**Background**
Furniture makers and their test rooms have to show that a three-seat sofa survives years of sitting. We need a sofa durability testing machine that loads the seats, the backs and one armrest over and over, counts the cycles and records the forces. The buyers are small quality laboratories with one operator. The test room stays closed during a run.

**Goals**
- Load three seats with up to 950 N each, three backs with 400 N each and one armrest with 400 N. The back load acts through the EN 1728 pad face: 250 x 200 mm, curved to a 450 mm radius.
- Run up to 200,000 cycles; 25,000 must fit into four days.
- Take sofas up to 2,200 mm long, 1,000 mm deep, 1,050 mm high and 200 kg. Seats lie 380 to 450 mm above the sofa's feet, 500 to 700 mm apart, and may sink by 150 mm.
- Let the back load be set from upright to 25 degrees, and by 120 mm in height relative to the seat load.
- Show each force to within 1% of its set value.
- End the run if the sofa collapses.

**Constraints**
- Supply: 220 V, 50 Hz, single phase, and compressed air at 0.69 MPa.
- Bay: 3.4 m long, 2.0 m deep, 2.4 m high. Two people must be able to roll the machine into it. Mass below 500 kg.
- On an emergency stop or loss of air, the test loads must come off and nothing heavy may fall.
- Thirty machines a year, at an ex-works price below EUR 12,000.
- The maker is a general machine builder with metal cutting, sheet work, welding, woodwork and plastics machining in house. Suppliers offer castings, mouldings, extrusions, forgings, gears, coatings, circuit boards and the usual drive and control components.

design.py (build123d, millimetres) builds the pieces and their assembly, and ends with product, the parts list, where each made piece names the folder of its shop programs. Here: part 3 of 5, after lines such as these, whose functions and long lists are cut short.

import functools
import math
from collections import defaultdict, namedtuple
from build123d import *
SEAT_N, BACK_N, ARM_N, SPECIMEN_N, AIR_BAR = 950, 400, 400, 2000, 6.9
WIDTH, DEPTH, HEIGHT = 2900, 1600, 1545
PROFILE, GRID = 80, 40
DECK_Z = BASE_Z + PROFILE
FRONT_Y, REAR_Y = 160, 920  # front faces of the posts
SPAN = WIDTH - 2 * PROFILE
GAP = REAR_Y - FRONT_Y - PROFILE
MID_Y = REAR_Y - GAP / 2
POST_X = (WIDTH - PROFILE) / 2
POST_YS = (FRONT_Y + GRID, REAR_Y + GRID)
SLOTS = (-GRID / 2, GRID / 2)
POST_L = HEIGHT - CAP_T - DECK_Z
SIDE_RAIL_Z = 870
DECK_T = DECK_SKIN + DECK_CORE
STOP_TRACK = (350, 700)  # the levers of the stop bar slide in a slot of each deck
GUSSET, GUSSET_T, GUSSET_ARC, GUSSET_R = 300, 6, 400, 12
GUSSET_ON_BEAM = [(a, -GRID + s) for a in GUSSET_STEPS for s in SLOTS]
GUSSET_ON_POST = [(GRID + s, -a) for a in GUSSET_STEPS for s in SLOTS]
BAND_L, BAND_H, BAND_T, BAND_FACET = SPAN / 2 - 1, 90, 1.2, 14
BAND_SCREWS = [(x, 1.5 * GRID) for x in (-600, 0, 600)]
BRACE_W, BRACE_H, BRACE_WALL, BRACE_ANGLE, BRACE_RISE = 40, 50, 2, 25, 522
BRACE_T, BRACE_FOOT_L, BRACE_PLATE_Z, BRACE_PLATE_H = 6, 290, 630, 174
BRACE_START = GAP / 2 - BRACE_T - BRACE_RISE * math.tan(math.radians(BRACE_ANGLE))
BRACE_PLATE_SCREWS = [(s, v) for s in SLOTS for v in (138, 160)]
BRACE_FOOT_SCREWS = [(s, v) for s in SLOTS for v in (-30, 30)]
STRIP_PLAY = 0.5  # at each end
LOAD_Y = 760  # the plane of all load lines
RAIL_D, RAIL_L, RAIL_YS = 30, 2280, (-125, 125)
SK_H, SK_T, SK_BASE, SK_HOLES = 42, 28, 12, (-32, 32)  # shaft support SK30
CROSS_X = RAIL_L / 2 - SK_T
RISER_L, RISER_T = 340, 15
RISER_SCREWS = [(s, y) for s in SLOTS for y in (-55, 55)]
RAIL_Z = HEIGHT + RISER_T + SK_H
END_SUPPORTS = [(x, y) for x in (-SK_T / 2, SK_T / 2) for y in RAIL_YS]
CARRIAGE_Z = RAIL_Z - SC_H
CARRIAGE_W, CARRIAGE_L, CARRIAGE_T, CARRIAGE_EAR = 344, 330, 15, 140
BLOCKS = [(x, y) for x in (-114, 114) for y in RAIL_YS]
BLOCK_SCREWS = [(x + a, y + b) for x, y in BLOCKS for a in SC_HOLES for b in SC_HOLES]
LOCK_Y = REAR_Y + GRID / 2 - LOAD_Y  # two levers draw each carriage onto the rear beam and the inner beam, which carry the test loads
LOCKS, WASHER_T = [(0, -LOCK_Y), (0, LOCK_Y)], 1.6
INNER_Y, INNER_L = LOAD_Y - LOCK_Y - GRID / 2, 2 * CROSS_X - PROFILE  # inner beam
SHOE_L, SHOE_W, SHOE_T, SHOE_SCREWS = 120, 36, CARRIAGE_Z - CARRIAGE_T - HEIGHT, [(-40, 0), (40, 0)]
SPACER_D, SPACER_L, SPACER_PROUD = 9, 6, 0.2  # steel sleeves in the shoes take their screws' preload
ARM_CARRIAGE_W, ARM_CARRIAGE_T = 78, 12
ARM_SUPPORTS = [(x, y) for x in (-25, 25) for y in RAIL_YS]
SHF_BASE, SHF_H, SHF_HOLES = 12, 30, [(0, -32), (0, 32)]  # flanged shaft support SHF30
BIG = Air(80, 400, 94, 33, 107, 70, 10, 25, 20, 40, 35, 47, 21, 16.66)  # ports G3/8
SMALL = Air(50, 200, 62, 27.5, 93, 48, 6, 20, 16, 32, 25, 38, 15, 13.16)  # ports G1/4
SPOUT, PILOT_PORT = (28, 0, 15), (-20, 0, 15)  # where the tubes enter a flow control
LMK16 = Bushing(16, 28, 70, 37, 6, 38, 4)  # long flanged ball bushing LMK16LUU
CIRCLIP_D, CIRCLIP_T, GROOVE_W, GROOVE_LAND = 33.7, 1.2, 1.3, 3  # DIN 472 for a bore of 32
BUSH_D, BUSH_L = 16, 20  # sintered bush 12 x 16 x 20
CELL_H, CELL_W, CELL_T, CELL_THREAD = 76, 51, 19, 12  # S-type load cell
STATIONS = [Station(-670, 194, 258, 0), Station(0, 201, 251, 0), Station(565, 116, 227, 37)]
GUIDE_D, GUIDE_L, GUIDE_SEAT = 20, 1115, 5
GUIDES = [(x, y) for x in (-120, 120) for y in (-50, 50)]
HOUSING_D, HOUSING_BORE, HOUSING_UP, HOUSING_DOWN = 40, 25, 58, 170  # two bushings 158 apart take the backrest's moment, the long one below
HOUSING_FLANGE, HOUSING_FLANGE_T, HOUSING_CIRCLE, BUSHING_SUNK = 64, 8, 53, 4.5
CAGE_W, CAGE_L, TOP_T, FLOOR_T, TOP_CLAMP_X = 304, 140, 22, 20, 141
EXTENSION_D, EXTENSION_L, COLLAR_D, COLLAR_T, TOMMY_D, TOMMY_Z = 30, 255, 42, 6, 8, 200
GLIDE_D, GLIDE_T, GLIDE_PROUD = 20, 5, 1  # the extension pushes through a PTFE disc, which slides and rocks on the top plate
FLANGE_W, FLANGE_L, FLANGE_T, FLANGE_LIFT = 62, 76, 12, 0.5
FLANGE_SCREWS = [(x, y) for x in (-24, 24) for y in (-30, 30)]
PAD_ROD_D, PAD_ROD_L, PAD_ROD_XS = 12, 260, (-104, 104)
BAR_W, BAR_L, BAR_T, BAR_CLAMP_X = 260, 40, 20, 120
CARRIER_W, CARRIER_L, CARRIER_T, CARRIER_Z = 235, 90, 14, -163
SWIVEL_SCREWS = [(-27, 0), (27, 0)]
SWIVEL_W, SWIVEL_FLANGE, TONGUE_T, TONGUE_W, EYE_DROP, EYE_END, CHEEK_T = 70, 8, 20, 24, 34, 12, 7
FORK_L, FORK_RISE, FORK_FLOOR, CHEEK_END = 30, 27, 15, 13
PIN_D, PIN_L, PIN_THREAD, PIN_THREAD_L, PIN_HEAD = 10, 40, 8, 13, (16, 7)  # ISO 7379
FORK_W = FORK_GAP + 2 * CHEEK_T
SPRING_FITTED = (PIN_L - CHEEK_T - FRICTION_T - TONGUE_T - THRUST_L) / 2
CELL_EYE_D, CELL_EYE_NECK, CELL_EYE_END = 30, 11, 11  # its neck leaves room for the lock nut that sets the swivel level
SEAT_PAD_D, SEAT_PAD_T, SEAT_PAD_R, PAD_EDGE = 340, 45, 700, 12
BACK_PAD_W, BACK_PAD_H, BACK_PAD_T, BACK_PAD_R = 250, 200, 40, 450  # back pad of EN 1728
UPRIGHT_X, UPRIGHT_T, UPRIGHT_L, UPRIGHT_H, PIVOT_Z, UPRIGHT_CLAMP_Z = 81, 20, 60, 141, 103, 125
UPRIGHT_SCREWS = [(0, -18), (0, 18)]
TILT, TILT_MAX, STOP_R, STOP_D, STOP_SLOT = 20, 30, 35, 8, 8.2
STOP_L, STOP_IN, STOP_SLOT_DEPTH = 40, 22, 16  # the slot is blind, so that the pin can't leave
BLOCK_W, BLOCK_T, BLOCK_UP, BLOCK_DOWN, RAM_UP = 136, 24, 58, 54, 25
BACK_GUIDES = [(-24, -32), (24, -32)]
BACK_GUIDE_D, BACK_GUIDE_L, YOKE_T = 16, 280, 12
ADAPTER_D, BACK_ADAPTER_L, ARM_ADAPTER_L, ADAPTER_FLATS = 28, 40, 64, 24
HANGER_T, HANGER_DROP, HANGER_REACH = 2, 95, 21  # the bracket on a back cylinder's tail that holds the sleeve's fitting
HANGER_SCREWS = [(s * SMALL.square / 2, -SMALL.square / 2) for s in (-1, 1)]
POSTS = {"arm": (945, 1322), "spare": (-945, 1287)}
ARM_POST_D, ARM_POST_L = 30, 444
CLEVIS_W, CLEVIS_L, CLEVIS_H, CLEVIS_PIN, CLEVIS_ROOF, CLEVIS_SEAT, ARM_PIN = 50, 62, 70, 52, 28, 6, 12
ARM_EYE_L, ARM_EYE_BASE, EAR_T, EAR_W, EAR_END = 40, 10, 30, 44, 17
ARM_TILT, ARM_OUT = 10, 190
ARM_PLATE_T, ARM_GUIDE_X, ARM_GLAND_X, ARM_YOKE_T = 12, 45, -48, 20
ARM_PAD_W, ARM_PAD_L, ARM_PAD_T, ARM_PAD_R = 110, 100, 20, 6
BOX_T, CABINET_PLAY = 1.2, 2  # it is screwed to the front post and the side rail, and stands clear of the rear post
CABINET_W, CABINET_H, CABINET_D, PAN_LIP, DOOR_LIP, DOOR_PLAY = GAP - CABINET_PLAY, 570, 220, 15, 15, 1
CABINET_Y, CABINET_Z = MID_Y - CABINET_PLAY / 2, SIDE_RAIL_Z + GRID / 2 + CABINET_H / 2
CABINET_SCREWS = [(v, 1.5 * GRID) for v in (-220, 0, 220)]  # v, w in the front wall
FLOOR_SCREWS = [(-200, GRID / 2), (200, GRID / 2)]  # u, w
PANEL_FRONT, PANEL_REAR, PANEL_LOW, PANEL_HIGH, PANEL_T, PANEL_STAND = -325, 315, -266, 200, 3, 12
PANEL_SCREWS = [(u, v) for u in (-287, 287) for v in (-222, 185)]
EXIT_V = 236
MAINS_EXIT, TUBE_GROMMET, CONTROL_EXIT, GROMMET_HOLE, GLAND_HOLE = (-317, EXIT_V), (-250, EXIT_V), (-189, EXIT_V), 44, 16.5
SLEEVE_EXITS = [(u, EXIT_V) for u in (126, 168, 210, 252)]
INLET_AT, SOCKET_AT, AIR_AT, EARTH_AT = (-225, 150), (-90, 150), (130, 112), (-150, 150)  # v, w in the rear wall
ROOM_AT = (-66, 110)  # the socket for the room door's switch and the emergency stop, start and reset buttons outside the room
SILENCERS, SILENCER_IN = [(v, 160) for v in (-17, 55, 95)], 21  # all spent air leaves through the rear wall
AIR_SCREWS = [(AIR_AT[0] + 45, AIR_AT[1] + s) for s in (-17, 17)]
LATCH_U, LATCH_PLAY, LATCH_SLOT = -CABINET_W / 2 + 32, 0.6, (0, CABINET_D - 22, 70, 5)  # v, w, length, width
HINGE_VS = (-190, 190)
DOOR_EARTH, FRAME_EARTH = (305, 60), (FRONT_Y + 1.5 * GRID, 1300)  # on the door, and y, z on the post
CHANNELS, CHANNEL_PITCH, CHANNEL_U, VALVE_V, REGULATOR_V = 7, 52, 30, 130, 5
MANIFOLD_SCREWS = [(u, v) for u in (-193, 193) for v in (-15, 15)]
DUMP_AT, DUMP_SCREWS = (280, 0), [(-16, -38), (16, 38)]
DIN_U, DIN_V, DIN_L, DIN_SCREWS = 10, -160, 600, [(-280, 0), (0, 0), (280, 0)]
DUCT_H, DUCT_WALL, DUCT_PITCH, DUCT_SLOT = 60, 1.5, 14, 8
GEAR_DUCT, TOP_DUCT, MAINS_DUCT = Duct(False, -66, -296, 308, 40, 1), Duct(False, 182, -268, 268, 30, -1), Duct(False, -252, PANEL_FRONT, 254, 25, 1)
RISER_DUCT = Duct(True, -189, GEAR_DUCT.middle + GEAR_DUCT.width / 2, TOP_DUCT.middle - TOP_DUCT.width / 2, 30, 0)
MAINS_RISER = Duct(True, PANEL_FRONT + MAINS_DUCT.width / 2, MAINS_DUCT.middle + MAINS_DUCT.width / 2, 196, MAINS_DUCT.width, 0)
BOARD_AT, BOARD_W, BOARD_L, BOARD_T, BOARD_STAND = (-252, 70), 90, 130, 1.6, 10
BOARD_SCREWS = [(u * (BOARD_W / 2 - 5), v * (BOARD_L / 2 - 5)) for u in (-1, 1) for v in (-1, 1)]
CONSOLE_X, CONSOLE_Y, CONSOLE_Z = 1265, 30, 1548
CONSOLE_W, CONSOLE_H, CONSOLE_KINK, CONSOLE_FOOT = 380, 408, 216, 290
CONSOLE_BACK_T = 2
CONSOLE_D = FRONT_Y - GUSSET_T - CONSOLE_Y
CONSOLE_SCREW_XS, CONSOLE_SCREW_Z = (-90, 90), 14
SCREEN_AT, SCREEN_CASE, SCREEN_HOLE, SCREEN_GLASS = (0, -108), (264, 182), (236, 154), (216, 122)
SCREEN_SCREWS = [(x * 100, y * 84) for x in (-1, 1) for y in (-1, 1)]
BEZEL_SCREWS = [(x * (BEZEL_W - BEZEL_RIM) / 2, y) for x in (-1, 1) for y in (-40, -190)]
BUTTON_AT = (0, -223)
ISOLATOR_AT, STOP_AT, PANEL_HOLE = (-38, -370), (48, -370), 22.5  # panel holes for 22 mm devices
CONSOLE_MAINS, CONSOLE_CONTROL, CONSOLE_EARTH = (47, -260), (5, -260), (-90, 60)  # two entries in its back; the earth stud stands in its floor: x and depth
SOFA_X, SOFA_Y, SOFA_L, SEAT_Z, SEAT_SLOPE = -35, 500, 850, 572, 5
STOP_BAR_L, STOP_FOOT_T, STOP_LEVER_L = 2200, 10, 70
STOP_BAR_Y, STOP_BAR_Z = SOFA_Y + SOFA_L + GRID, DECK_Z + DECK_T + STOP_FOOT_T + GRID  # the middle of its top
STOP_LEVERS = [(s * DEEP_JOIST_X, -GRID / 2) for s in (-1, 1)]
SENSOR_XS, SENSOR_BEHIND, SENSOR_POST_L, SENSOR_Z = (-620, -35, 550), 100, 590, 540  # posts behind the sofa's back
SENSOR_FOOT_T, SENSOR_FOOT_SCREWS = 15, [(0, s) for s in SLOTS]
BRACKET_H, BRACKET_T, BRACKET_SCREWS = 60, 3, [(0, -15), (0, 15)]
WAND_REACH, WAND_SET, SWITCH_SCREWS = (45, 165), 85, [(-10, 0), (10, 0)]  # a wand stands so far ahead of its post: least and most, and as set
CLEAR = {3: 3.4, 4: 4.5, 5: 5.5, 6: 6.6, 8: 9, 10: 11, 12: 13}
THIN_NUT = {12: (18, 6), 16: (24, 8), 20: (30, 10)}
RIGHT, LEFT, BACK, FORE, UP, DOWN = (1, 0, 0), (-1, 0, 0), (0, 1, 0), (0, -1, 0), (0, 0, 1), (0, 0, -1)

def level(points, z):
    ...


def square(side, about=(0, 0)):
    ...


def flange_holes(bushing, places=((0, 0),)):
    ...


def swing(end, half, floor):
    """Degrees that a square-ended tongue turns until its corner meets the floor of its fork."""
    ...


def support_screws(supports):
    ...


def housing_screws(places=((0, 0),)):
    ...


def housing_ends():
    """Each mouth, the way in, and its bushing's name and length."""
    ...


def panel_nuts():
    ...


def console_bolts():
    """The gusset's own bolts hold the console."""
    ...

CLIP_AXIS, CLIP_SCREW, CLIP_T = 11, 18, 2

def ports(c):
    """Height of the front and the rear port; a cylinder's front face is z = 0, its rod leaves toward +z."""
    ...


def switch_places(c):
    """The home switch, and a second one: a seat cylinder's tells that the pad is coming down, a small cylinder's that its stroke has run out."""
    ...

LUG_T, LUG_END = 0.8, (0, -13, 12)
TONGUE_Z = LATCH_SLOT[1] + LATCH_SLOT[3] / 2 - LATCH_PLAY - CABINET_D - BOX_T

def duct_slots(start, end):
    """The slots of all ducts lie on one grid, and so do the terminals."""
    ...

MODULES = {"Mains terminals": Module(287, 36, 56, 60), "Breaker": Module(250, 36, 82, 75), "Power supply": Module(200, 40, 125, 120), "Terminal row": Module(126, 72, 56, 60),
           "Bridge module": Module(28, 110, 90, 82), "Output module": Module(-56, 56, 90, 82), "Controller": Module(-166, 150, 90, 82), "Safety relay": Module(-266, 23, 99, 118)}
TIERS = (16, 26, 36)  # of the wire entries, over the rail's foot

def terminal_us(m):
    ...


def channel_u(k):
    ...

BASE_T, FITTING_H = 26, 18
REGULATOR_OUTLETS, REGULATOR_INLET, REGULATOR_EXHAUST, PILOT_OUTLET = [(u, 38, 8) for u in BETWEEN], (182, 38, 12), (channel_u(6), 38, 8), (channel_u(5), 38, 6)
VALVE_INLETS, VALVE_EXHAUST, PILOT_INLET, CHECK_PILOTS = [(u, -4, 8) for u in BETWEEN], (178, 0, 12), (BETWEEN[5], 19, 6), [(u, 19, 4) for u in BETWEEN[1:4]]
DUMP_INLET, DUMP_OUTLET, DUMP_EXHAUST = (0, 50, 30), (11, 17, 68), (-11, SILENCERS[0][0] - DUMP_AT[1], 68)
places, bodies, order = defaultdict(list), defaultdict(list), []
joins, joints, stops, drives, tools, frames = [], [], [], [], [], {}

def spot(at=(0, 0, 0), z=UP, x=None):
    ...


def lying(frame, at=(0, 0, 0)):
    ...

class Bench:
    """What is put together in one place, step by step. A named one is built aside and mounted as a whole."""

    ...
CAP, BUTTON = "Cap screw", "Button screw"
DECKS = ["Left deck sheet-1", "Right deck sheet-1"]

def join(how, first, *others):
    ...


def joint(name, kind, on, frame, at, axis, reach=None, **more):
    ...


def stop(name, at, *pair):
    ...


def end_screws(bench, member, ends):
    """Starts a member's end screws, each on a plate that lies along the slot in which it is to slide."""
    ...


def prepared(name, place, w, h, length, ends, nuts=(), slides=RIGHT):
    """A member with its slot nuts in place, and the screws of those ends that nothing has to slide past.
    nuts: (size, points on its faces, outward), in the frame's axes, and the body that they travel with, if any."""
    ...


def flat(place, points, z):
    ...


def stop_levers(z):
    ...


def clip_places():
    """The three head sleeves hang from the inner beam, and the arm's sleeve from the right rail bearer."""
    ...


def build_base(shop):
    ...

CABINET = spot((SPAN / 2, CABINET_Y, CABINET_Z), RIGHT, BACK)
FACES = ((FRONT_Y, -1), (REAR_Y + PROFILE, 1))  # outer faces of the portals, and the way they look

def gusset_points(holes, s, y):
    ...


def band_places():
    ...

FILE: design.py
def build_portal(shop):
    for s in (-1, 1):
        bench = Bench(f"brace {(s + 3) // 2}", Pos(s * POST_X, MID_Y, DECK_Z))  # arc welded
        foot = bench.one("Brace foot")
        lean = math.radians(BRACE_ANGLE)
        for turn in (0, 180):
            half = bench.at(Rot(0, 0, turn))
            tube = half.one("Brace", spot((0, BRACE_START, BRACE_T), (0, math.sin(lean), math.cos(lean)), (0, math.cos(lean), -math.sin(lean))), UP, 20)
            join("weld", tube, foot, half.one("Brace plate", spot((0, GAP / 2, BRACE_PLATE_Z - DECK_Z), FORE, RIGHT), BACK, 20))
        shop.mount(bench, (s, 0, 0), 100)
        here = shop.at(bench.frame)
        here.screws(BUTTON, 8, 16, level(BRACE_FOOT_SCREWS, BRACE_T), UP)
        for e in (-1, 1):
            here.screws(BUTTON, 8, 16, [(a, e * (GAP / 2 - BRACE_T), BRACE_PLATE_Z - DECK_Z + b) for a, b in BRACE_PLATE_SCREWS], (0, -e, 0))
        nuts = [(6, [(SPAN / 2 + w, CABINET_Y + u, SIDE_RAIL_Z + GRID / 2) for u, w in FLOOR_SCREWS], UP)] if s > 0 else []
        shop.mount(prepared("Side rail", spot((s * (SPAN + GRID) / 2, MID_Y - GAP / 2, SIDE_RAIL_Z), BACK, RIGHT), GRID, GRID, GAP, (0, 1), nuts, BACK), UP, 720)
    cross = lambda name, x, *fitted: prepared(name, spot((x, MID_Y - GAP / 2, HEIGHT - GRID), BACK, RIGHT), PROFILE, PROFILE, GAP, *fitted)
    for s in (-1, 1):
        shop.mount(cross("Cross member", s * POST_X, (0, 1), (), BACK), UP, 100)
    band_screws = lambda z: [p for place in band_places() for p in flat(place, BAND_SCREWS, z)]
    lock_nuts = lambda y: [(8, [(st.x, LOAD_Y + y, HEIGHT)], UP, f"shift {n + 1}") for n, st in enumerate(STATIONS)]

    def beam(y, face, out, more=()):
        nuts = [(8, [p for s in (-1, 1) for p in gusset_points(GUSSET_ON_BEAM, s, face)], (0, out, 0)), (6, [p for p in band_screws(HEIGHT - PROFILE) if abs(p[1] - y) < GRID], DOWN), *more]
        return prepared("Beam", spot((-SPAN / 2, y, HEIGHT - GRID), RIGHT, BACK), PROFILE, PROFILE, SPAN, (), nuts, BACK)

    clip_screws = [lying(place, (CLIP_SCREW, 0, 0)) for place in clip_places()]
    top, beams, bearers = Bench("top frame"), [beam(POST_YS[0], *FACES[0]), beam(POST_YS[1], *FACES[1], lock_nuts(LOCK_Y))], []
    top.mount(beams[0])
    for s in (-1, 1):
        nuts = [(8, [(s * CROSS_X + a, LOAD_Y + b, HEIGHT) for a, b in RISER_SCREWS], UP)] + [(6, clip_screws[-1:], DOWN)] * (s > 0)
        bearers.append(cross("Rail bearer", s * CROSS_X, (0,), nuts))
        top.mount(bearers[-1], (s, 0, 0), 320)
    nuts = [(6, clip_screws[:-1], DOWN), *lock_nuts(-LOCK_Y)]
    top.mount(prepared("Inner beam", spot((-INNER_L / 2, INNER_Y, HEIGHT - GRID), RIGHT, BACK), PROFILE, PROFILE, INNER_L, (0, 1), nuts), BACK, REAR_Y - INNER_Y + 60)
    for member in bearers:
        end_screws(top, member, (1,))
    top.mount(beams[1], RIGHT, SPAN)
    for member in beams:
        end_screws(top, member, (0, 1))
    shop.mount(top, UP, 100)
    for k, place in enumerate(places["Post"]):
        join("press", shop.one("End cap", place * Pos(0, 0, POST_L), UP, 12), f"Post-{k + 1}")
    shop.put("Band", band_places(), DOWN, 20)
    shop.screws(BUTTON, 6, 10, band_screws(HEIGHT - PROFILE - BAND_T), DOWN)
    shop.put("Sleeve clip", clip_places(), DOWN, 100)
    shop.screws(BUTTON, 6, 12, [(x, y, z - CLIP_T) for x, y, z in clip_screws], DOWN, 100)
    for face, out in FACES:
        for s in (-1, 1):
            shop.one("Gusset", spot((s * WIDTH / 2, face + out * GUSSET_T * (s != out), HEIGHT), (0, s, 0), (-s, 0, 0)), (0, out, 0), 20)
            if (s, out) != (1, -1):
                shop.screws(BUTTON, 8, 16, gusset_points(GUSSET_ON_BEAM + GUSSET_ON_POST, s, face + out * GUSSET_T), (0, out, 0))


def build_trim(shop):
    def strips(name, member, starts, along, out):
        across = Vector(out).cross(Vector(along))
        names = shop.put(name, [spot(Vector(p) + across * s + Vector(along) * STRIP_PLAY, along, across) for p in starts for s in SLOTS], out, 10)
        joins.extend([strip, member, "snap"] for strip in names)

    for k, (y, out) in enumerate(((0, -1), (DEPTH, 1))):
        strips("Long strip", f"Long rail-{k + 1}", [(-SPAN / 2, y, DECK_Z - GRID)], RIGHT, (0, out, 0))
        strips("Beam strip", f"Beam-{k + 1}", [(GUSSET - WIDTH / 2, FACES[k][0], HEIGHT - GRID)], RIGHT, (0, out, 0))
    strips("Long strip", "Long rail-1", [(-SPAN / 2, GRID, DECK_Z)], RIGHT, UP)
    for k, s in enumerate((-1, 1)):
        rail, x = f"End rail-{k + 1}", s * POST_X
        strips("End strip", rail, [(s * WIDTH / 2, 0, DECK_Z - GRID)], BACK, (s, 0, 0))
        strips("Toe strip", rail, [(x, 0, DECK_Z)], BACK, UP)
        strips("Brace strip", rail, [(x, MID_Y - GAP / 2, DECK_Z), (x, MID_Y + BRACE_FOOT_L / 2, DECK_Z)], BACK, UP)
        strips("Heel strip", rail, [(x, REAR_Y + PROFILE, DECK_Z)], BACK, UP)
        for j, (y, (face, out)) in enumerate(zip(POST_YS, FACES)):
            post, inner = f"Post-{2 * k + j + 1}", face - out * PROFILE
            strips("Post face strip", post, [(x, face, DECK_Z)], UP, (0, out, 0))
            strips("Post strip", post, [(s * WIDTH / 2, y, DECK_Z)], UP, (s, 0, 0))
            strips("Low strip", post, [(x, inner, DECK_Z)], UP, (0, -out, 0))
            if s < 0:
                strips("High strip", post, [(x, inner, SIDE_RAIL_Z + GRID / 2)], UP, (0, -out, 0))
        for y, way in ((0, FORE), (DEPTH, BACK)):
            join("press", shop.one("End cap", spot((x, y, DECK_Z - GRID), way, RIGHT), way, 12), rail)


def cylinder(bench, c, name, out, way, travel, spouts):
    """A bought cylinder whose rod is the joint of that name; spouts: the turn of the front and the rear flow control."""
    size, aside = "Seat" if c is BIG else "Small", Bench(name + " cylinder", bench.frame, bench.body)
    moving = aside.at(Pos(0, 0, out), name)
    fixed = [n for part in ("barrel", "front cap", "rear cap", "rod seal") for n in bench.copy(f"{size} {part}", Location())] + bench.copy(f"{size} switch", *switch_places(c))
    rod = moving.copy(f"{size} piston rod", Location()) + moving.copy(f"{size} piston seal", Location())
    aside.step(fixed + bench.copy(f"{size} tie rod", *[Pos(x, y) for x, y in square(c.square)]) + rod)
    controls = [spot((0, c.side / 2, z), BACK, (0, 0, 1)) * Rot(0, 0, turn) for z, turn in zip(ports(c), spouts)]
    for part, place in zip(("Holding valve" if c is BIG else f"{size} flow control", f"{size} flow control"), controls):
        aside.one(part, place, BACK, 12)
    bench.mount(aside, way, travel)
    frames[name], frames[name + " ports"] = bench.frame, [bench.frame * p for p in controls]
    joint(name, "slide", bench.body, bench.frame, (0, 0, 0), UP, [-out, c.stroke - out])
    pull, push = math.pi / 4 * (c.bore ** 2 - c.rod ** 2), math.pi / 4 * c.bore ** 2
    drives.append({"joint": name, "by": [fixed[0], rod[0]], "rated": int(0.6 * 0.9 * pull), "peak": int(AIR_BAR / 10 * 0.9 * push), "speed": 200})  # at 0.6 and 0.69 MPa, less seal friction
    return fixed, rod


def lined(bench, name):
    """An eye with its bush pressed in."""
    eye = bench.one(name)
    join("press", eye, bench.one("Swivel bush", spot((-TONGUE_T / 2, 0, EYE_DROP), RIGHT), RIGHT, TONGUE_T + 5))
    return eye


def pad(bench, name, eye, most, pad_name, fork_name, thick, newtons):
    """A pad on its swivel, which turns most degrees each way; the bench's z is the load line from the foot of the eye."""
    aside = Bench(name, bench.frame * Pos(0, 0, EYE_DROP + FORK_RISE), name)
    face = aside.one(pad_name)
    fork = aside.one(fork_name, Rot(180, 0, 0), DOWN, 20)
    aside.screws(CAP, 6, 20, level(SWIVEL_SCREWS, -SWIVEL_FLANGE), DOWN)
    bench.mount(aside, UP, 30)
    pin, on_pin = bench.at(body=name), lambda x, way: spot((x, 0, EYE_DROP), way)
    washer = pin.one("Friction washer", on_pin(TONGUE_T / 2, RIGHT), BACK, FORK_L)
    pin.one("Thrust sleeve", on_pin(-TONGUE_T / 2, LEFT), LEFT, 12)
    for way in (RIGHT, LEFT):
        pin.one("Disc spring", on_pin(FORK_W / 2 - PIN_L + SPRING_FITTED, way), LEFT, 5)
    pin.one("Shoulder screw", on_pin(FORK_W / 2 - PIN_L, LEFT), LEFT, PIN_L + PIN_THREAD_L + 2)
    pin.one("Washer M8", on_pin(FORK_W / 2, RIGHT), RIGHT, PIN_THREAD_L + 2)
    pin.one("Lock nut M8", on_pin(FORK_W / 2 + WASHER_T, RIGHT), RIGHT, PIN_THREAD_L)
    joint(name, "hinge", bench.body, bench.frame, (0, 0, EYE_DROP), RIGHT, [-most, most], holds_by=[washer, eye])
    for end in (-most, most):
        stop(name, end, fork, eye)
    tools.append({"on": face, "at": lying(aside.frame, (0, 0, thick)), "payload_kg": round(newtons / 9.81)})


def sensing_end(bench, name, adapter, length, turn, cell_turn):
    """Adapter, load cell and eye on a piston rod's end; returns the bench at the foot of the eye, the eye, and its swing.
    The adapter is turned in the yoke until the cell's lead points the right way, and locked from the rod's side; the eye is set level, and locked by its own nut."""
    bench.one(adapter, Location(), UP, 16)
    frames[name + " cell"] = bench.frame * Pos(0, 0, length) * Rot(0, 0, cell_turn)
    bench.one("Load cell", Pos(0, 0, length) * Rot(0, 0, cell_turn), UP, 16)
    end = bench.at(Pos(0, 0, length + CELL_H) * Rot(0, 0, turn))
    aside = Bench(name + " eye", end.frame, end.body)
    eye = lined(aside, "Cell eye")
    aside.one("Thin nut M12", Location(), DOWN, 22)
    end.mount(aside, UP, 16)
    return end, eye, round(swing(CELL_EYE_END, CELL_EYE_D / 2, FORK_FLOOR), 1)


LEVER_TURNS = (180, 270, 235)
TIE_ZS = (75, 305)
HANGER_FACE = spot((0, -HANGER_DROP - HANGER_T / 2, HANGER_REACH), FORE, RIGHT)


def build_carriage(n, st):
    bench = Bench(f"carriage {n}", Pos(st.x, LOAD_Y, CARRIAGE_Z), f"shift {n}")
    frames[bench.body] = bench.frame
    bench.plate = bench.one("Carriage")
    bench.put("Bushing block", [Pos(x, y) for x, y in BLOCKS], UP, 20)
    bench.screws(CAP, 8, 30, level(BLOCK_SCREWS, -CARRIAGE_T), DOWN)
    for k, at in enumerate(GUIDES):
        guide = Bench(f"guide {n}.{k + 1}", bench.frame * Pos(*at), bench.body)
        housing = guide.one("Guide housing")
        for end, way, bushing, length in housing_ends():
            mouth = guide.at(spot(end, way))
            mouth.one(bushing, Pos(0, 0, BUSHING_SUNK), DOWN, length + 10)
            join("snap", mouth.one("Circlip", Pos(0, 0, GROOVE_LAND), DOWN, 8), housing)
        bench.mount(guide, UP, HOUSING_DOWN + 10)
    bench.screws(CAP, 5, 20, level(housing_screws(GUIDES), HOUSING_FLANGE_T), UP)
    bench.shoes = bench.put("Shoe", [Pos(x, y, -CARRIAGE_T - SHOE_T) for x, y in LOCKS], DOWN, 20)
    seats = [(x + a, y + b, -CARRIAGE_T - SPACER_L) for x, y in LOCKS for a, b in SHOE_SCREWS]
    bench.put("Spacer sleeve", [Pos(p) for p in seats], DOWN, 20)
    bench.screws(BUTTON, 6, 16, seats, DOWN)
    return bench

def build_rails(shop):
    shop.put("Riser", [Pos(s * CROSS_X, LOAD_Y, HEIGHT) for s in (-1, 1)], UP, 20)
    shop.screws(CAP, 8, 25, [(s * CROSS_X + a, LOAD_Y + b, HEIGHT + RISER_T) for s in (-1, 1) for a, b in RISER_SCREWS], UP)
    track = Bench("track", Pos(0, LOAD_Y, RAIL_Z - SK_H))
    carriages = [build_carriage(n + 1, st) for n, st in enumerate(STATIONS)]
    track.mount(carriages[1])
    rails = track.put("Rail", [spot((-RAIL_L / 2, y, SK_H), RIGHT) for y in RAIL_YS], LEFT, RAIL_L / 2 + 200)
    track.mount(carriages[0], LEFT, 700)
    track.mount(carriages[2], RIGHT, 800)
    small = {}
    for name, (x, _) in POSTS.items():
        bench = small[name] = Bench(f"{name} carriage", Pos(x, LOAD_Y, RAIL_Z - SK_H), f"{name} shift")
        frames[bench.body] = bench.frame
        bench.plate = bench.one("Arm carriage")
        bench.clamps = bench.put("Shaft support", [Pos(*p) for p in ARM_SUPPORTS], UP, 20)
        bench.screws(CAP, 8, 20, level(support_screws(ARM_SUPPORTS), SK_BASE), UP)
        bench.collar = bench.one("Flange support", Location(), UP, 20)
        bench.screws(CAP, 8, 20, level(SHF_HOLES, SHF_BASE), UP)
        track.mount(bench, (math.copysign(1, x), 0, 0), 260)
    for s in (-1, 1):
        for x, y in END_SUPPORTS:
            join("clamp", track.one("Shaft support", Pos(s * (CROSS_X + x), y), (s, 0, 0), 70), rails[y > 0])
        for y, rail in zip(RAIL_YS, rails):
            join("press", track.one("Rail plug", spot((s * RAIL_L / 2, y, SK_H), (s, 0, 0)), (s, 0, 0), 15), rail)
    shop.mount(track, UP, HOUSING_DOWN + 10)
    shop.at(track.frame).screws(CAP, 8, 25, [(s * CROSS_X + x, y, SK_BASE) for s in (-1, 1) for x, y in support_screws(END_SUPPORTS)], UP)
    for bench, turn in zip(carriages, LEVER_TURNS):
        locks = shop.at(bench.frame, bench.body)
        locks.put("Washer M8", [Pos(*p) for p in LOCKS], UP, 10)
        locks.put("Clamp lever", [Pos(*p, WASHER_T) * Rot(0, 0, a) for p, a in zip(LOCKS, (turn, 90))], UP, 45)

    # Each carriage slides until it meets its neighbour, once the pads are lifted clear of the sofa and the posts are pushed out.
    row = [small["spare"], *carriages, small["arm"]]
    xs = [POSTS["spare"][0], *[st.x for st in STATIONS], POSTS["arm"][0]]
    halves = [ARM_CARRIAGE_W / 2, *[CARRIAGE_W / 2] * 3, ARM_CARRIAGE_W / 2]
    free = CROSS_X - GRID - xs[-1] - halves[-1]
    gaps = [free, *[b - a - p - q for a, b, p, q in zip(xs, xs[1:], halves, halves[1:])], free]
    meets = ["Riser-1", *[bench.plate for bench in row], "Riser-2"]
    lifted = {f"seat {n + 1}": -st.out for n, st in enumerate(STATIONS)}
    parked = {"arm": -ARM_OUT, "arm height": 180}
    afters = [{}, {**lifted, "spare shift": -free}, lifted, {**lifted, **parked, "arm shift": free}, parked]
    for k, bench in enumerate(row):
        reach = [-gaps[k] - free * (k == 1), gaps[k + 1] + free * (k == 3)]
        holders = [bench.shoes[0], "Inner beam-1"] if bench in carriages else [bench.clamps[0], rails[0]]
        joint(bench.body, "slide", "frame", bench.frame, (0, RAIL_YS[0], RAIL_Z - bench.frame.position.Z), RIGHT, reach, holds_by=holders, **({"after": afters[k]} if afters[k] else {}))
        stop(bench.body, reach[0], bench.plate, meets[k])
        stop(bench.body, reach[1], bench.plate, meets[k + 2])
    return small


def build_tilt_unit(n, frame):
    """Trunnion block, back cylinder and ram between their uprights; frame: the top of the cage floor."""
    a = math.radians(TILT)
    pivot = spot((0, 0, PIVOT_Z), (0, math.cos(a), -math.sin(a)), LEFT)
    bench = Bench(f"tilt unit {n}", frame * pivot, f"tilt {n}")
    frames[bench.body] = bench.frame
    face = BLOCK_T / 2
    plate = bench.one("Trunnion block")
    pins = [bench.one("Trunnion", spot((s * BLOCK_W / 2, 0, 0), (s, 0, 0)), (s, 0, 0), 20) for s in (-1, 1)]
    dowel = bench.one("Stop pin", spot((BLOCK_W / 2 - STOP_IN, -STOP_R, 0), RIGHT), RIGHT, STOP_IN + 3)
    join("press", plate, *pins, dowel)
    bench.put("Back bushing", [Pos(x, y, face) for x, y in BACK_GUIDES], UP, LMK16.length)
    bench.screws(CAP, 4, 10, level(flange_holes(LMK16, BACK_GUIDES), face + LMK16.flange - LMK16.screw), UP)
    tail = bench.at(Pos(0, RAM_UP, -face))
    cylinder(tail, SMALL, f"back {n}", 0, DOWN, 60, (180, 90))
    bench.screws(CAP, 6, 30, level(square(SMALL.square, (0, RAM_UP)), face - 7), UP)
    shoulder, nut = SMALL.shoulder - face, THIN_NUT[16][1]
    ram = bench.at(Pos(0, 0, shoulder + nut), f"back {n}")
    ram.one("Thin nut M16", Pos(0, RAM_UP, -nut), UP, 35)
    ram.one("Yoke", Location(), UP, 30)
    ram.put("Back guide", [spot((x, y, 2), DOWN) for x, y in BACK_GUIDES], DOWN, 100)
    ram.screws(CAP, 8, 25, level(BACK_GUIDES, YOKE_T), UP)
    end = tail.at(Pos(0, 0, -SMALL.body - SMALL.stroke))
    frames[f"tail {n}"] = end.frame
    hanger = Bench(f"sleeve bracket {n}", end.frame, end.body)
    hanger.one("Sleeve bracket")
    device(hanger.at(HANGER_FACE), "Conduit fitting", (0, 0), HANGER_T, nut="Thin nut M20")
    end.mount(hanger, DOWN, 50)
    end.screws(CAP, 6, 12, level(HANGER_SCREWS, -HANGER_T), DOWN)
    foot, eye, most = sensing_end(ram.at(Pos(0, RAM_UP, YOKE_T)), f"back {n}", "Back adapter", BACK_ADAPTER_L, 0, 180)
    pad(foot, f"back pad {n}", eye, most, "Back pad", "Black fork", BACK_PAD_T, BACK_N)
    cage = Bench(bench.name, frame, f"seat {n}", bench.steps)
    uprights = [cage.one(name, Pos(s * UPRIGHT_X, 0), (s, 0, 0), 30) for name, s in (("Stop upright", -1), ("Upright", 1))]
    cage.screws(CAP, 8, 40, [(s * UPRIGHT_X, 9 - UPRIGHT_L / 2, UPRIGHT_CLAMP_Z) for s in (-1, 1)], FORE)
    reach = [-TILT, TILT_MAX - TILT]
    joint(bench.body, "hinge", cage.body, frame, (0, 0, PIVOT_Z), LEFT, reach, holds_by=[uprights[0], pins[1]])
    for end in reach:
        stop(bench.body, end, dowel, uprights[0])
    return bench


def build_station(shop, n, st):
    seat_name = f"seat {n}"
    carriage = shop.at(Pos(st.x, LOAD_Y, CARRIAGE_Z), f"shift {n}")
    upright = carriage.at(spot(z=DOWN, x=RIGHT))
    fixed, _ = cylinder(upright, BIG, seat_name, st.out, DOWN, st.out + 100, (90, 0))
    carriage.screws(CAP, BIG.bolt, 30, level(square(BIG.square), -CARRIAGE_T), DOWN, 300)
    for z in TIE_ZS:
        join("tie", upright.step(upright.copy("Cable tie", Pos(0, 0, -z)), in_place="tied")[0], fixed[0])
    nut_z = CARRIAGE_Z - BIG.shoulder - st.out - THIN_NUT[20][1]
    top_z = nut_z - EXTENSION_L - GLIDE_PROUD
    floor_z = top_z - TOP_T - st.cage
    top, head = (shop.at(Pos(st.x, LOAD_Y, z), seat_name) for z in (top_z, floor_z))
    frames[f"cage {n}"] = head.frame
    top.one("Thin nut M20", Pos(0, 0, nut_z - top_z), DOWN, 45)
    rods = head.put("Guide rod", [Pos(x, y, -GUIDE_SEAT) for x, y in GUIDES], UP, CARRIAGE_Z + HOUSING_UP - floor_z + 20)
    coupling = Bench(f"coupling {n}", top.frame, seat_name)
    join("clamp", coupling.one("Top plate", Pos(0, 0, -TOP_T)), *rods)
    coupling.one("Glide disc", Location(), UP, 20)
    coupling.one("Extension", Pos(0, 0, GLIDE_PROUD), UP, 20)
    coupling.one("Flange", Location(), UP, EXTENSION_L + 5)
    coupling.screws(CAP, 5, 25, level(FLANGE_SCREWS, FLANGE_T), UP)
    top.mount(coupling, DOWN, st.cage + EXTENSION_L + 40)
    for side in (-1, 1):
        top.screws(CAP, 6, 30, [(s * TOP_CLAMP_X, side * (CAGE_L / 2 - 7), -TOP_T / 2) for s in (-1, 1)], (0, side, 0))

    cage = Bench(f"cage {n}", head.frame, seat_name)
    floor = cage.one("Cage floor")
    join("press", floor, *cage.put("Bronze bush", [Pos(x, 0, -BUSH_L) for x in PAD_ROD_XS], UP, 25))
    bar_z = -FLOOR_T - CELL_H
    frames[seat_name + " cell"] = cage.frame * Pos(0, 0, bar_z) * Rot(0, 0, 180)
    cage.one("Load cell", Pos(0, 0, bar_z) * Rot(0, 0, 180), DOWN, 20)
    cage.screws(CAP, CELL_THREAD, 20, [(0, 0, -12)], UP)
    cage.mount(build_tilt_unit(n, head.frame), UP, 20)
    cage.screws(CAP, 8, 30, [(s * UPRIGHT_X, y, 8.5 - FLOOR_T) for s in (-1, 1) for _, y in UPRIGHT_SCREWS], DOWN)
    # The rods go through the bushes first; the clamp bar is slid onto them, and only then screwed to the load cell
    stage = head.at(Pos(0, 0, CARRIER_Z - st.drop), f"pad height {n}")
    pad_rods, catches = [], []
    for k, x in enumerate(PAD_ROD_XS):
        rod = Bench(f"pad rod {n}.{k + 1}", stage.frame * Pos(x, 0), stage.body)
        pad_rods.append(rod.one("Pad rod"))
        catches.append(rod.one("Catch washer", Pos(0, 0, PAD_ROD_L), UP, 10))
        rod.screws(CAP, 6, 12, [(0, 0, PAD_ROD_L + WASHER_T)], UP)
        cage.mount(rod, UP, PAD_ROD_L)
    bar = cage.one("Clamp bar", Pos(0, 0, bar_z), DOWN, 120)
    cage.screws(CAP, CELL_THREAD, 20, [(0, 0, bar_z - BAR_T + 12)], DOWN)
    cage.screws(CAP, 6, 30, [(s * BAR_CLAMP_X, BAR_L / 2 - 7, bar_z - BAR_T / 2) for s in (-1, 1)], BACK)
    head.mount(cage, DOWN, 320)
    head.screws(CAP, 8, 25, level(GUIDES, 8.5 - FLOOR_T), DOWN, 150)

    carrier = stage.one("Pad carrier", Location(), DOWN, 20)
    stage.screws(CAP, 6, 20, [(x, 0, 6.5 - CARRIER_T) for x in PAD_ROD_XS], DOWN, 150)
    under = stage.at(spot((0, 0, -CARRIER_T), DOWN, RIGHT))
    aside = Bench(f"seat eye {n}", under.frame, under.body)
    eye = lined(aside, "Seat eye")
    under.mount(aside, UP, 20)
    under.screws(CAP, 6, 20, level(SWIVEL_SCREWS, SWIVEL_FLANGE), UP)
    pad(under, f"seat pad {n}", eye, round(swing(EYE_END, TONGUE_W / 2, FORK_FLOOR), 1), "Seat pad", "Black fork", SEAT_PAD_T, SEAT_N)
    reach = [st.drop - CARRIER_Z - PAD_ROD_L, bar_z - BAR_T - CARRIER_Z + st.drop]
    joint(stage.body, "slide", seat_name, head.frame, (0, 0, bar_z), UP, reach, holds_by=[bar, pad_rods[0]], after={seat_name: -st.out})
    stop(stage.body, reach[0], catches[0], floor)
    stop(stage.body, reach[1], carrier, bar)


def build_posts(shop, small):
    for name, (x, z) in POSTS.items():
        bench = Bench(f"{name} post", Pos(x, LOAD_Y, z), f"{name} height")
        clevis = bench.one("Clevis")
        post = bench.one("Arm post", Pos(0, 0, -CLEVIS_SEAT), UP, 10)
        bench.screws(CAP, 10, 30, [(0, 0, 11 - CLEVIS_ROOF)], DOWN)
        shop.mount(bench, DOWN, ARM_POST_L)
        seat_z = RAIL_Z - SK_H
        reach = [seat_z + SHF_H - (z - CLEVIS_SEAT + ARM_POST_L), seat_z - ARM_CARRIAGE_T - z]
        joint(bench.body, "slide", f"{name} shift", bench.frame, (0, 0, seat_z - z), UP, reach, holds_by=[small[name].collar, post], comes_out=True)
        stop(bench.body, reach[1], clevis, small[name].plate)
    x, z = POSTS["arm"]
    a = math.radians(ARM_TILT)
    pivot = spot((x, LOAD_Y, z - CLEVIS_PIN), (math.sin(a), 0, -math.cos(a)), (math.cos(a), 0, math.sin(a)))
    front = ARM_EYE_L + SMALL.body + SMALL.stroke
    unit = Bench("armrest unit", pivot * Pos(0, 0, front), "arm tilt")
    frames[unit.body] = unit.frame
    cylinder(unit.at(Rot(0, 0, 180)), SMALL, "arm", ARM_OUT, None, 0, (90, 0))
    tail = unit.at(spot((0, 0, ARM_EYE_L - front), DOWN, RIGHT))
    ear = tail.one("Arm eye", Location(), UP, 20)
    tail.screws(CAP, 6, 25, level(square(SMALL.square), ARM_EYE_BASE), UP)
    plate = unit.one("Arm plate", Location(), UP, ARM_OUT + 70)
    unit.screws(CAP, 6, 25, level(square(SMALL.square), ARM_PLATE_T), UP)
    join("press", plate, unit.one("Bronze bush", Pos(ARM_GUIDE_X, 0, ARM_PLATE_T - BUSH_L), DOWN, 25))
    unit.one("Conduit fitting", spot((ARM_GLAND_X, 0, 0), DOWN, BACK), DOWN, 20)
    ram = unit.at(Pos(0, 0, SMALL.shoulder + ARM_OUT), "arm")
    ram.one("Pad rod", spot((ARM_GUIDE_X, 0, 0), DOWN), UP, PAD_ROD_L)
    ram.one("Arm yoke", Location(), UP, 40)
    ram.screws(CAP, 6, 25, [(ARM_GUIDE_X, 0, ARM_YOKE_T - 7)], UP)
    foot, eye, most = sensing_end(ram.at(Pos(0, 0, ARM_YOKE_T)), "arm", "Arm adapter", ARM_ADAPTER_L, 90, 90)
    pad(foot, "arm pad", eye, most, "Arm pad", "Fork", ARM_PAD_T, ARM_N)
    shop.mount(unit, DOWN, 40)
    shop.at(body="arm height").screws(CAP, ARM_PIN, 60, [(x, LOAD_Y + CLEVIS_L / 2, z - CLEVIS_PIN)], BACK)
    most = round(swing(EAR_END, EAR_W / 2, CLEVIS_PIN - CLEVIS_ROOF), 1)
    reach = [-most - ARM_TILT, most - ARM_TILT]
    joint("arm tilt", "hinge", "arm height", Pos(x, LOAD_Y, z - CLEVIS_PIN), (0, 0, 0), FORE, reach, holds_by=["Clevis-1", ear], after={"arm": -ARM_OUT, "arm height": 180, "arm shift": 60})
    for end in reach:
        stop("arm tilt", end, ear, "Clevis-1")


REAR_WALL = spot((CABINET_W / 2, 0, 0), RIGHT, DOWN)  # in the cabinet's axes: x is -w, y is v
WALL_STUD = spot((CABINET_W / 2, *EARTH_AT), LEFT, DOWN)
PANEL = Pos(0, 0, PANEL_STAND + PANEL_T)
DUCTS = {"Gear duct": (GEAR_DUCT, RISER_DUCT), "Riser duct": (RISER_DUCT,), "Top duct": (TOP_DUCT, RISER_DUCT), "Mains duct": (MAINS_DUCT, MAINS_RISER), "Mains riser": (MAINS_RISER,)}
DOOR_FACE = CABINET * Pos(0, 0, CABINET_D + BOX_T)
FRAME_BOND = spot((SPAN / 2, *FRAME_EARTH), LEFT, UP)


def device(bench, name, at, sheet=BOX_T, with_it=(), nut="Ring nut M22"):
    """A part that stands in a panel hole on z = 0, and its nut behind the sheet."""
    bench.step([n for part in (name, *with_it) for n in bench.copy(part, Pos(*at))], UP, 58)
    bench.one(nut, spot((*at, -sheet), DOWN), DOWN, 58)


def earth_stud(bench, sheet, at, t):
    join("press", sheet, bench.one("Earth stud", Pos(*at), DOWN, 20))
    bench.one("Earth lug", Pos(*at, t), UP, 20)
    bench.one("Nut M5", Pos(*at, t + LUG_T), UP, 20)


def build_controls(shop):
    box = Bench("cabinet", CABINET)
    shell = box.one("Cabinet shell", spot(x=BACK))
    middle = (CABINET_D + BOX_T) / 2
    for name, s in (("Cabinet floor", -1), ("Cabinet roof", 1)):
        join("weld", shell, box.one(name, spot((0, s * CABINET_H / 2, middle), (0, -s, 0), RIGHT), (0, s, 0), 20))  # spot welded
    axis = (CABINET_W / 2 + 5, 0, CABINET_D - 20)
    hinges = [spot((axis[0], v, axis[2]), RIGHT, UP) for v in HINGE_VS]
    fixed = box.put("Hinge leaf", hinges, RIGHT, 20)
    join("weld", shell, *fixed)
    join("press", shell, *box.put("Standoff M6", [Pos(*p) for p in PANEL_SCREWS], DOWN, 15))
    earth_stud(box.at(WALL_STUD), shell, (0, 0), BOX_T)
    shop.mount(box, RIGHT, PROFILE + 40)
    box = shop.at(CABINET)
    box.screws(BUTTON, 6, 10, [(u, BOX_T - CABINET_H / 2, w) for u, w in FLOOR_SCREWS], BACK, 2 * PAN_LIP, (UP, CABINET_D))
    box.screws(BUTTON, 6, 10, [(BOX_T - CABINET_W / 2, v, w) for v, w in CABINET_SCREWS], RIGHT)
    bond = shop.at(FRAME_BOND)
    bond.one("Earth lug", Location(), UP, 20)
    bond.screws(BUTTON, 5, 10, [(0, 0, LUG_T)], UP)

    panel = Bench("panel", CABINET * PANEL)
    sheet = panel.one("Panel", Pos(0, 0, -PANEL_T))
    join("press", sheet, *panel.put("Clinch nut M5", [spot((*p, -PANEL_T), DOWN) for p in panel_nuts()], DOWN, 10))
    board = panel.at(Pos(*BOARD_AT))
    join("press", sheet, *board.put("Standoff M3", [Pos(u, v, -PANEL_T) for u, v in BOARD_SCREWS], DOWN, 15))
    board.one("Driver board", Pos(0, 0, BOARD_STAND - PANEL_T), UP, 20)
    board.screws(CAP, 3, 6, level(BOARD_SCREWS, BOARD_STAND - PANEL_T + BOARD_T), UP)
    for base, unit, v in (("Regulator base", "Regulator", REGULATOR_V), ("Valve base", "Valve", VALVE_V)):
        row = panel.at(Pos(CHANNEL_U, v))
        row.step(row.copy(base, Location()) + row.copy(unit, *[Pos(channel_u(k), 0) for k in range(CHANNELS)]), UP, 20)
        row.screws(CAP, 5, 35, level(MANIFOLD_SCREWS, BASE_T), UP)
    panel.one("Dump valve", Pos(*DUMP_AT), UP, 20)
    panel.at(Pos(*DUMP_AT)).screws(CAP, 5, 12, level(DUMP_SCREWS, 6), UP)
    din = panel.at(Pos(DIN_U, DIN_V))
    rail = din.one("DIN rail", Location(), UP, 20)
    din.screws(BUTTON, 5, 8, level(DIN_SCREWS, 1), UP)
    join("clamp", rail, *din.step([din.copy(name, Pos(m.u - DIN_U, 0))[0] for name, m in MODULES.items()], RIGHT, DIN_L))
    for name, (duct, *_) in DUCTS.items():
        join("glue", sheet, panel.one(name, Pos(duct.middle, 0) * Rot(0, 0, 90) if duct.upright else Pos(0, duct.middle), UP, DUCT_H + 10))
    box.mount(panel, UP, CABINET_D)
    box.screws(BUTTON, 6, 12, level(PANEL_SCREWS, PANEL_STAND + PANEL_T), UP)
    outside = box.at(spot(z=DOWN, x=LEFT))
    for u, v in (CONTROL_EXIT, *SLEEVE_EXITS):
        device(outside, "Conduit fitting", (-u, v), nut="Thin nut M20")
    device(outside, "Cable gland", (-MAINS_EXIT[0], MAINS_EXIT[1]), nut="Thin nut M16")
    join("snap", box.one("Grommet", Pos(*TUBE_GROMMET), DOWN, 10), shell)
    wall = box.at(REAR_WALL)
    on_wall = lambda v, w: (-w, v)
    device(wall, "Mains inlet", on_wall(*INLET_AT))
    device(wall, "Sensor socket", on_wall(*SOCKET_AT), with_it=["Sensor plug"])
    device(wall, "Room socket", on_wall(*ROOM_AT))
    for at in SILENCERS:
        device(wall, "Silencer", on_wall(*at), nut="Thin nut M20")
    wall.one("Air unit", Pos(*on_wall(*AIR_AT)), UP, 25)
    wall.screws(BUTTON, 5, 10, [(*on_wall(*p), -BOX_T) for p in AIR_SCREWS], DOWN)

    door = Bench("door", DOOR_FACE, "door")
    lid = door.one("Door", Rot(180, 0, 0))
    moving = door.at(DOOR_FACE.inverse() * CABINET).put("Door leaf", hinges, RIGHT, 20)
    join("weld", lid, *moving)
    earth_stud(door.at(Rot(180, 0, 0)), lid, DOOR_EARTH, BOX_T)
    latch = door.at(Pos(LATCH_U, 0), "latch")
    body, insert = door.step(door.copy("Latch body", Pos(LATCH_U, 0)) + latch.copy("Latch insert", Location()), UP, 40)
    door.one("Ring nut M22", spot((LATCH_U, 0, -BOX_T), DOWN), DOWN, 30)
    latch.one("Latch tongue", Location(), DOWN, 10)
    latch.screws(BUTTON, 5, 10, [(0, 0, TONGUE_Z - 3)], DOWN)
    box.mount(door, BACK, 60, turn={"at": lying(CABINET, axis), "axis": UP, "angle": 90})
    joint("door", "hinge", "frame", CABINET, axis, BACK, [0, 180], holds_by="hand")  # once open it also lifts off its pins
    stop("door", 0, lid, shell)
    stop("door", 180, fixed[0], moving[0])
    joint("latch", "hinge", "door", DOOR_FACE, (LATCH_U, 0, 0), UP, [-90, 0], holds_by=[body, insert])


CONSOLE = spot((CONSOLE_X, CONSOLE_Y, CONSOLE_Z), FORE, RIGHT)
CONSOLE_FLOOR = spot((0, -CONSOLE_H, 0), BACK, RIGHT)


def build_console(shop):
    rear = shop.at(CONSOLE * Pos(0, 0, -CONSOLE_D))
    bracket = Bench("console back", rear.frame)
    back = bracket.one("Console back")
    for y, way in ((-BOX_T - CONSOLE_BACK_T, FORE), (BOX_T + CONSOLE_BACK_T - CONSOLE_H, BACK)):
        join("press", back, *bracket.put("Clinch nut M4", [spot((x, y, CONSOLE_SCREW_Z), way) for x in CONSOLE_SCREW_XS], way, 10))
    rear.mount(bracket, UP, 20)
    rear.screws(BUTTON, 8, 20, level(console_bolts(), CONSOLE_BACK_T), UP)
    for name, (x, y), nut in (("Cable gland", CONSOLE_MAINS, "Thin nut M16"), ("Conduit fitting", CONSOLE_CONTROL, "Thin nut M20")):
        device(rear.at(spot(z=DOWN, x=LEFT)), name, (-x, y), CONSOLE_BACK_T, nut=nut)
    bench = Bench("console", CONSOLE)
    earth_stud(bench.at(CONSOLE_FLOOR), bench.one("Console", Rot(0, 180, 0)), CONSOLE_EARTH, BOX_T)
    bench.one("Bezel", Location(), UP, 10)
    bench.screws(BUTTON, 4, 6, level(BEZEL_SCREWS, -BOX_T), DOWN)
    screen = bench.at(Pos(*SCREEN_AT))
    screen.step(screen.copy("Touchscreen", Location()) + screen.copy("Screen glass", Location()), UP, 40)
    screen.screws(BUTTON, 4, 6, level(SCREEN_SCREWS, -BOX_T), DOWN)
    device(bench, "Red button", BUTTON_AT)
    device(bench, "Isolator", ISOLATOR_AT, with_it=["Isolator knob"])
    device(bench, "Emergency stop", STOP_AT)
    shop.mount(bench, FORE, 40)
    for y, out in ((0, BACK), (-CONSOLE_H, FORE)):
        rear.screws(BUTTON, 4, 6, [(x, y, CONSOLE_SCREW_Z) for x in CONSOLE_SCREW_XS], out)


STOP_BAR = Pos(0, STOP_BAR_Y, STOP_BAR_Z)
POST_SIDE = spot((GRID / 2, SENSOR_BEHIND, SENSOR_FOOT_T + SENSOR_Z), RIGHT, BACK)
WAND = POST_SIDE * Pos(-WAND_SET, 0, BRACKET_T)


def build_sensor(k, x):
    bench = Bench(f"sensor {k + 1}", STOP_BAR * Pos(x, 0), "stop bar")
    post = bench.one("Sensor post", Pos(0, SENSOR_BEHIND, SENSOR_FOOT_T))
    side, switch = bench.at(POST_SIDE), bench.at(WAND)
    side.slot_nuts(6, level(BRACKET_SCREWS, 0), UP, BACK, 100)
    join("press", bench.one("Small end cap", Pos(0, SENSOR_BEHIND, SENSOR_FOOT_T + SENSOR_POST_L), UP, 12), post)
    bench.one("Sensor foot", Location(), DOWN, 20)
    bench.screws(CAP, 8, 25, [(0, SENSOR_BEHIND, 9)], DOWN)
    switch.one("Sensor bracket", Pos(0, 0, -BRACKET_T), UP, 10)
    side.screws(BUTTON, 6, 12, level(BRACKET_SCREWS, BRACKET_T), UP)
    switch.one("Wand switch", Location(), UP, 10)
    switch.screws(BUTTON, 4, 12, level(SWITCH_SCREWS, -BRACKET_T), DOWN)
    return bench


def build_specimen(shop):
    """The sofa goes in from the rear; the stop bar with its sensors is then pushed up to its feet and clamped."""
    sofa = shop.one("Sofa", Pos(SOFA_X, SOFA_Y, DECK_Z + DECK_T), BACK, 1100)
    join("rests", sofa, *DECKS)
    bar = Bench("stop bar", STOP_BAR, "stop bar")
    profile = bar.one("Stop bar", spot((-STOP_BAR_L / 2, 0, -GRID / 2), RIGHT, UP))
    foot_screws = [(x, -y) for x, y in STOP_LEVERS]
    bar.slot_nuts(6, level(foot_screws, -GRID), DOWN, RIGHT, STOP_BAR_L)
    bar.slot_nuts(8, [(x + a, b, 0) for x in SENSOR_XS for a, b in SENSOR_FOOT_SCREWS], UP, RIGHT, STOP_BAR_L)
    for s, way in ((-1, LEFT), (1, RIGHT)):
        join("press", bar.one("Flat end cap", spot((s * STOP_BAR_L / 2, 0, -GRID / 2), way, UP), way, 12), profile)
    feet = bar.put("Stop foot", [Pos(x, 0, -GRID - STOP_FOOT_T) for x, _ in STOP_LEVERS], DOWN, 20)
    bar.screws(CAP, 6, 12, level(foot_screws, 6.5 - GRID - STOP_FOOT_T), DOWN)
    for k, x in enumerate(SENSOR_XS):
        bar.mount(build_sensor(k, x), UP, 20)
        bar.at(Pos(x, 0)).screws(CAP, 8, 25, level(SENSOR_FOOT_SCREWS, SENSOR_FOOT_T), UP)
    shop.mount(bar, BACK, DEPTH - STOP_BAR_Y + PROFILE)
    locks = shop.at(body=bar.body)
    locks.put("Washer M8", [Pos(p) for p in stop_levers(STOP_BAR_Z)], UP, 10)
    levers = locks.put("Stop lever", [Pos(p) * Rot(0, 0, 90) for p in stop_levers(STOP_BAR_Z + WASHER_T)], UP, STOP_LEVER_L + 5)
    reach = [DEPTH / 2 + end + way * (CLEAR[8] - 8) / 2 - stop_levers(0)[0][1] for end, way in zip(STOP_TRACK, (-1, 1))]
    joint(bar.body, "slide", "frame", STOP_BAR, (0, 0, -GRID - STOP_FOOT_T), BACK, reach, holds_by=[feet[0], DECKS[0]])
    for end in reach:
        stop(bar.body, end, levers[0], DECKS[0])


def build():
    shop = Bench()
    bodies["frame"] = []
    build_base(shop)
    build_portal(shop)
    small = build_rails(shop)
    for n, st in enumerate(STATIONS):
        build_station(shop, n + 1, st)
    build_posts(shop, small)
    build_trim(shop)
    build_controls(shop)
    build_console(shop)
    build_specimen(shop)


# ======================================================================== Tubes and cables
AIR_TUBE, LEAD, SLEEVE, EARTH = "#3f86d8 plastic", "black rubber", "#1a1a1c plastic", "#9dbb2a plastic"
TUBE_D, SMALL_TUBE_D, PILOT_D, BEND = 8, 6, 4, 3.3  # the least bend is so many diameters
DUCT_Z, TUBE_LANE_Y, LANE = CABINET_Z + EXIT_V, FRONT_Y + 16, 9
SLEEVE_LANES = [(FRONT_Y + 21, DUCT_Z - 25), (FRONT_Y + 39, DUCT_Z - 25), (FRONT_Y + 39, DUCT_Z - 6)]  # y and z in the duct
CLIP_Z = HEIGHT - PROFILE - CLIP_AXIS
GEAR_W = PANEL_STAND + PANEL_T
SLEEVE_TUBES, SLEEVE_CELLS, SLEEVE_SWITCHES = ([(s * a, b) for s in (1, -1)] for a, b in ((3.1, -2.5), (2.1, 3.8), (5.6, 2.2)))  # how they lie in a sleeve
# The loose lengths as they hang, from the frame to the head; x is taken from the station
TUBE_LOOPS = [[(70, 440, 1530), (135, 540, 1615), (168, 590, 1662), (125, 640, 1668)],
              [(0, 440, 1530), (-60, 530, 1612), (-120, 560, 1650), (-115, 610, 1692), (-62, 645, 1662)],
              [(50, 440, 1530), (20, 540, 1615), (0, 590, 1680), (55, 610, 1730), (125, 620, 1730), (165, 640, 1685), (130, 665, 1652)]]
SLEEVE_LOOPS = [[(125, 612, 1330), (200, 590, 1140), (230, 560, 955), (220, 520, 825), (150, 490, 755), (50, 445, 775)],
                [(-30, 612, 1330), (70, 570, 1105), (135, 555, 950), (150, 520, 840), (114, 499, 756), (50, 449, 750), (10, 433, 802)],
                [(-100, 612, 1330), (-170, 590, 1155), (-255, 560, 985), (-245, 520, 865), (-155, 480, 840), (-55, 438, 892)]]
ARM_LOOP = [(-55, 695, 1200), (-22, 690, 1065), (22, 688, 1004), (85, 683, 1004), (120, 680, 1070), (90, 675, 1165), (5, 670, 1222), (-65, 672, 1190), (-75, 705, 1115)]
cables, lanes, entries = [], [], set()


def run(corners, body="frame", frame=Location()):
    """A stretch that is laid straight from corner to corner."""
    return [(body, (frame * Pos(Vector(p))).position, "corner") for p in corners]


def loose(points, body, frame=Location()):
    """A stretch that sweeps through its points."""
    return [(body, (frame * Pos(p)).position, "sweep") for p in points]


def lay(d, finish, *stretches):
    points, through = [p for stretch in stretches for p in stretch], []
    for k, (body, p, kind) in enumerate(points):
        before, after = (p - points[max(k - 1, 0)][1], points[min(k + 1, len(points) - 1)][1] - p)
        u, v = (before if k else after).normalized(), (after if after.length else before).normalized()
        back = BEND * d * math.tan(math.radians(u.get_angle(v)) / 2)
        for at, way in [(p - u * back, u), (p + v * back, v)] if kind == "corner" and back > 0.5 else [(p, (u + v).normalized())]:
            through.append([body, [round(c, 2) for c in at], [round(c, 4) for c in way]])
    cables.append({"d": d, "finish": finish, "through": through})


def beside(corners, shift):
    """The corners of a run that keeps its distance from another; shift lies square to the first leg."""
    points, out = [Vector(p) for p in corners], [Vector(corners[0]) + Vector(shift)]
    ways = [(b - a).normalized() for a, b in zip(points, points[1:])]
    for p, u, v in zip(points[1:], ways, ways[1:] + ways[-1:]):
        out.append(out[-1] + u * ((p - out[-1]).dot(u + v) / u.dot(u + v)))
    return out


def terminal(name, k, row=1, tier=0):
    m = MODULES[name]
    return m.u + terminal_us(m)[k], DIN_V + row * m.h / 2, GEAR_W + TIERS[tier]


def arch(a, b, v, w):
    """In the cabinet: up from a, along the line (v, w), and down to b."""
    corners = [a, (a[0], a[1], w), (a[0], v, w), (b[0], v, w), (b[0], b[1], w), b]
    if abs(a[0] - b[0]) < 50:
        del corners[2:4]
    return run([p for p, q in zip(corners, [None] + corners) if p != q], frame=CABINET)


def from_gear(name, toward):
    """From a module's next free terminal into the duct over the rail, with room to bend before the lead leaves it at toward."""
    places = [terminal(name, k, 1, tier) for tier in range(len(TIERS)) for k in range(len(terminal_us(MODULES[name])))]
    at = next(p for p in places if p not in entries and abs(p[0] - toward) >= 2 * DUCT_PITCH)
    entries.add(at)
    return [at, (at[0], GEAR_DUCT.middle, at[2])]


def next_lane(lowest=14):
    lanes.append(len(lanes))
    return GEAR_W + lowest + 4 * (lanes[-1] % ((DUCT_H - 10 - lowest) // 4))


def slot_near(u):
    return min(duct_slots(PANEL_FRONT, PANEL_REAR), key=lambda slot: abs(slot - u))


def from_exit(u, v, w):
    """From a way out in the cabinet's back into the top duct."""
    lane = next_lane(22)
    return [(u, v, w), (u, v, lane), (slot_near(u), TOP_DUCT.middle, lane)]


def from_above(*corners):
    """From the face of the gear down into the duct over the rail."""
    (u, _, w), v, lane = corners[-1], GEAR_DUCT.middle + 30, next_lane()
    return [*corners, (u, v, w), (slot_near(u), v, lane), (slot_near(u), GEAR_DUCT.middle, lane)]


def ducted(name, end):
    """From a module through the ducts; end: the corners from the lead's far end into a duct."""
    u, v, w = end[-1]
    riser = [(RISER_DUCT.middle, at, w) for at in (GEAR_DUCT.middle, v) if v != GEAR_DUCT.middle]
    corners = [*from_gear(name, RISER_DUCT.middle if riser else u), *riser, *end[::-1]]
    return run([p for p, q in zip(corners, [None] + corners) if p != q], frame=CABINET)


def on_channel(k, v, at):
    return CHANNEL_U + channel_u(k) + at[0], v + at[1], GEAR_W + at[2]


def on_base(v, fitting):
    return CHANNEL_U + fitting[0], v + fitting[1], GEAR_W + BASE_T + FITTING_H


def on_dump(at):
    return DUMP_AT[0] + at[0], DUMP_AT[1] + at[1], GEAR_W + at[2]


def bow(a, b, w):
    """In the cabinet: out of one fitting, across at w, and down into another."""
    return run([a, (*a[:2], w), (*b[:2], w), b], frame=CABINET)


def on_board(at):
    return BOARD_AT[0] + at[0], BOARD_AT[1] + at[1], PANEL_STAND + BOARD_STAND + BOARD_T


def into(port):
    """The last two corners of a tube that enters a flow control."""
    return [(port * Pos(SPOUT) * Pos(reach, 0)).position for reach in (30, 0)]

def pipe_cabinet():
    wall, (u, v, w) = CABINET_W / 2, on_dump(DUMP_INLET)
    lay(12, AIR_TUBE, run([(wall - 18, *AIR_AT), (u, *AIR_AT), (u, v + 30, w), (u, v, w)], frame=CABINET))
    lay(12, AIR_TUBE, bow(on_dump(DUMP_OUTLET), on_base(REGULATOR_V, REGULATOR_INLET), 130))
    for outlet, inlet in zip(REGULATOR_OUTLETS, VALVE_INLETS):
        lay(TUBE_D, AIR_TUBE, bow(on_base(REGULATOR_V, outlet), on_base(VALVE_V, inlet), 104))
    lay(SMALL_TUBE_D, AIR_TUBE, bow(on_base(REGULATOR_V, PILOT_OUTLET), on_base(VALVE_V, PILOT_INLET), 113))
    exhausts = [(12, on_dump(DUMP_EXHAUST)), (TUBE_D, on_base(REGULATOR_V, REGULATOR_EXHAUST)), (12, on_base(VALVE_V, VALVE_EXHAUST))]
    for (d, port), (v, w) in zip(exhausts, SILENCERS):
        lay(d, AIR_TUBE, run([port, (*port[:2], w), *[(wall - 65, v, w)] * (port[1] != v), (wall - SILENCER_IN, v, w)], frame=CABINET))
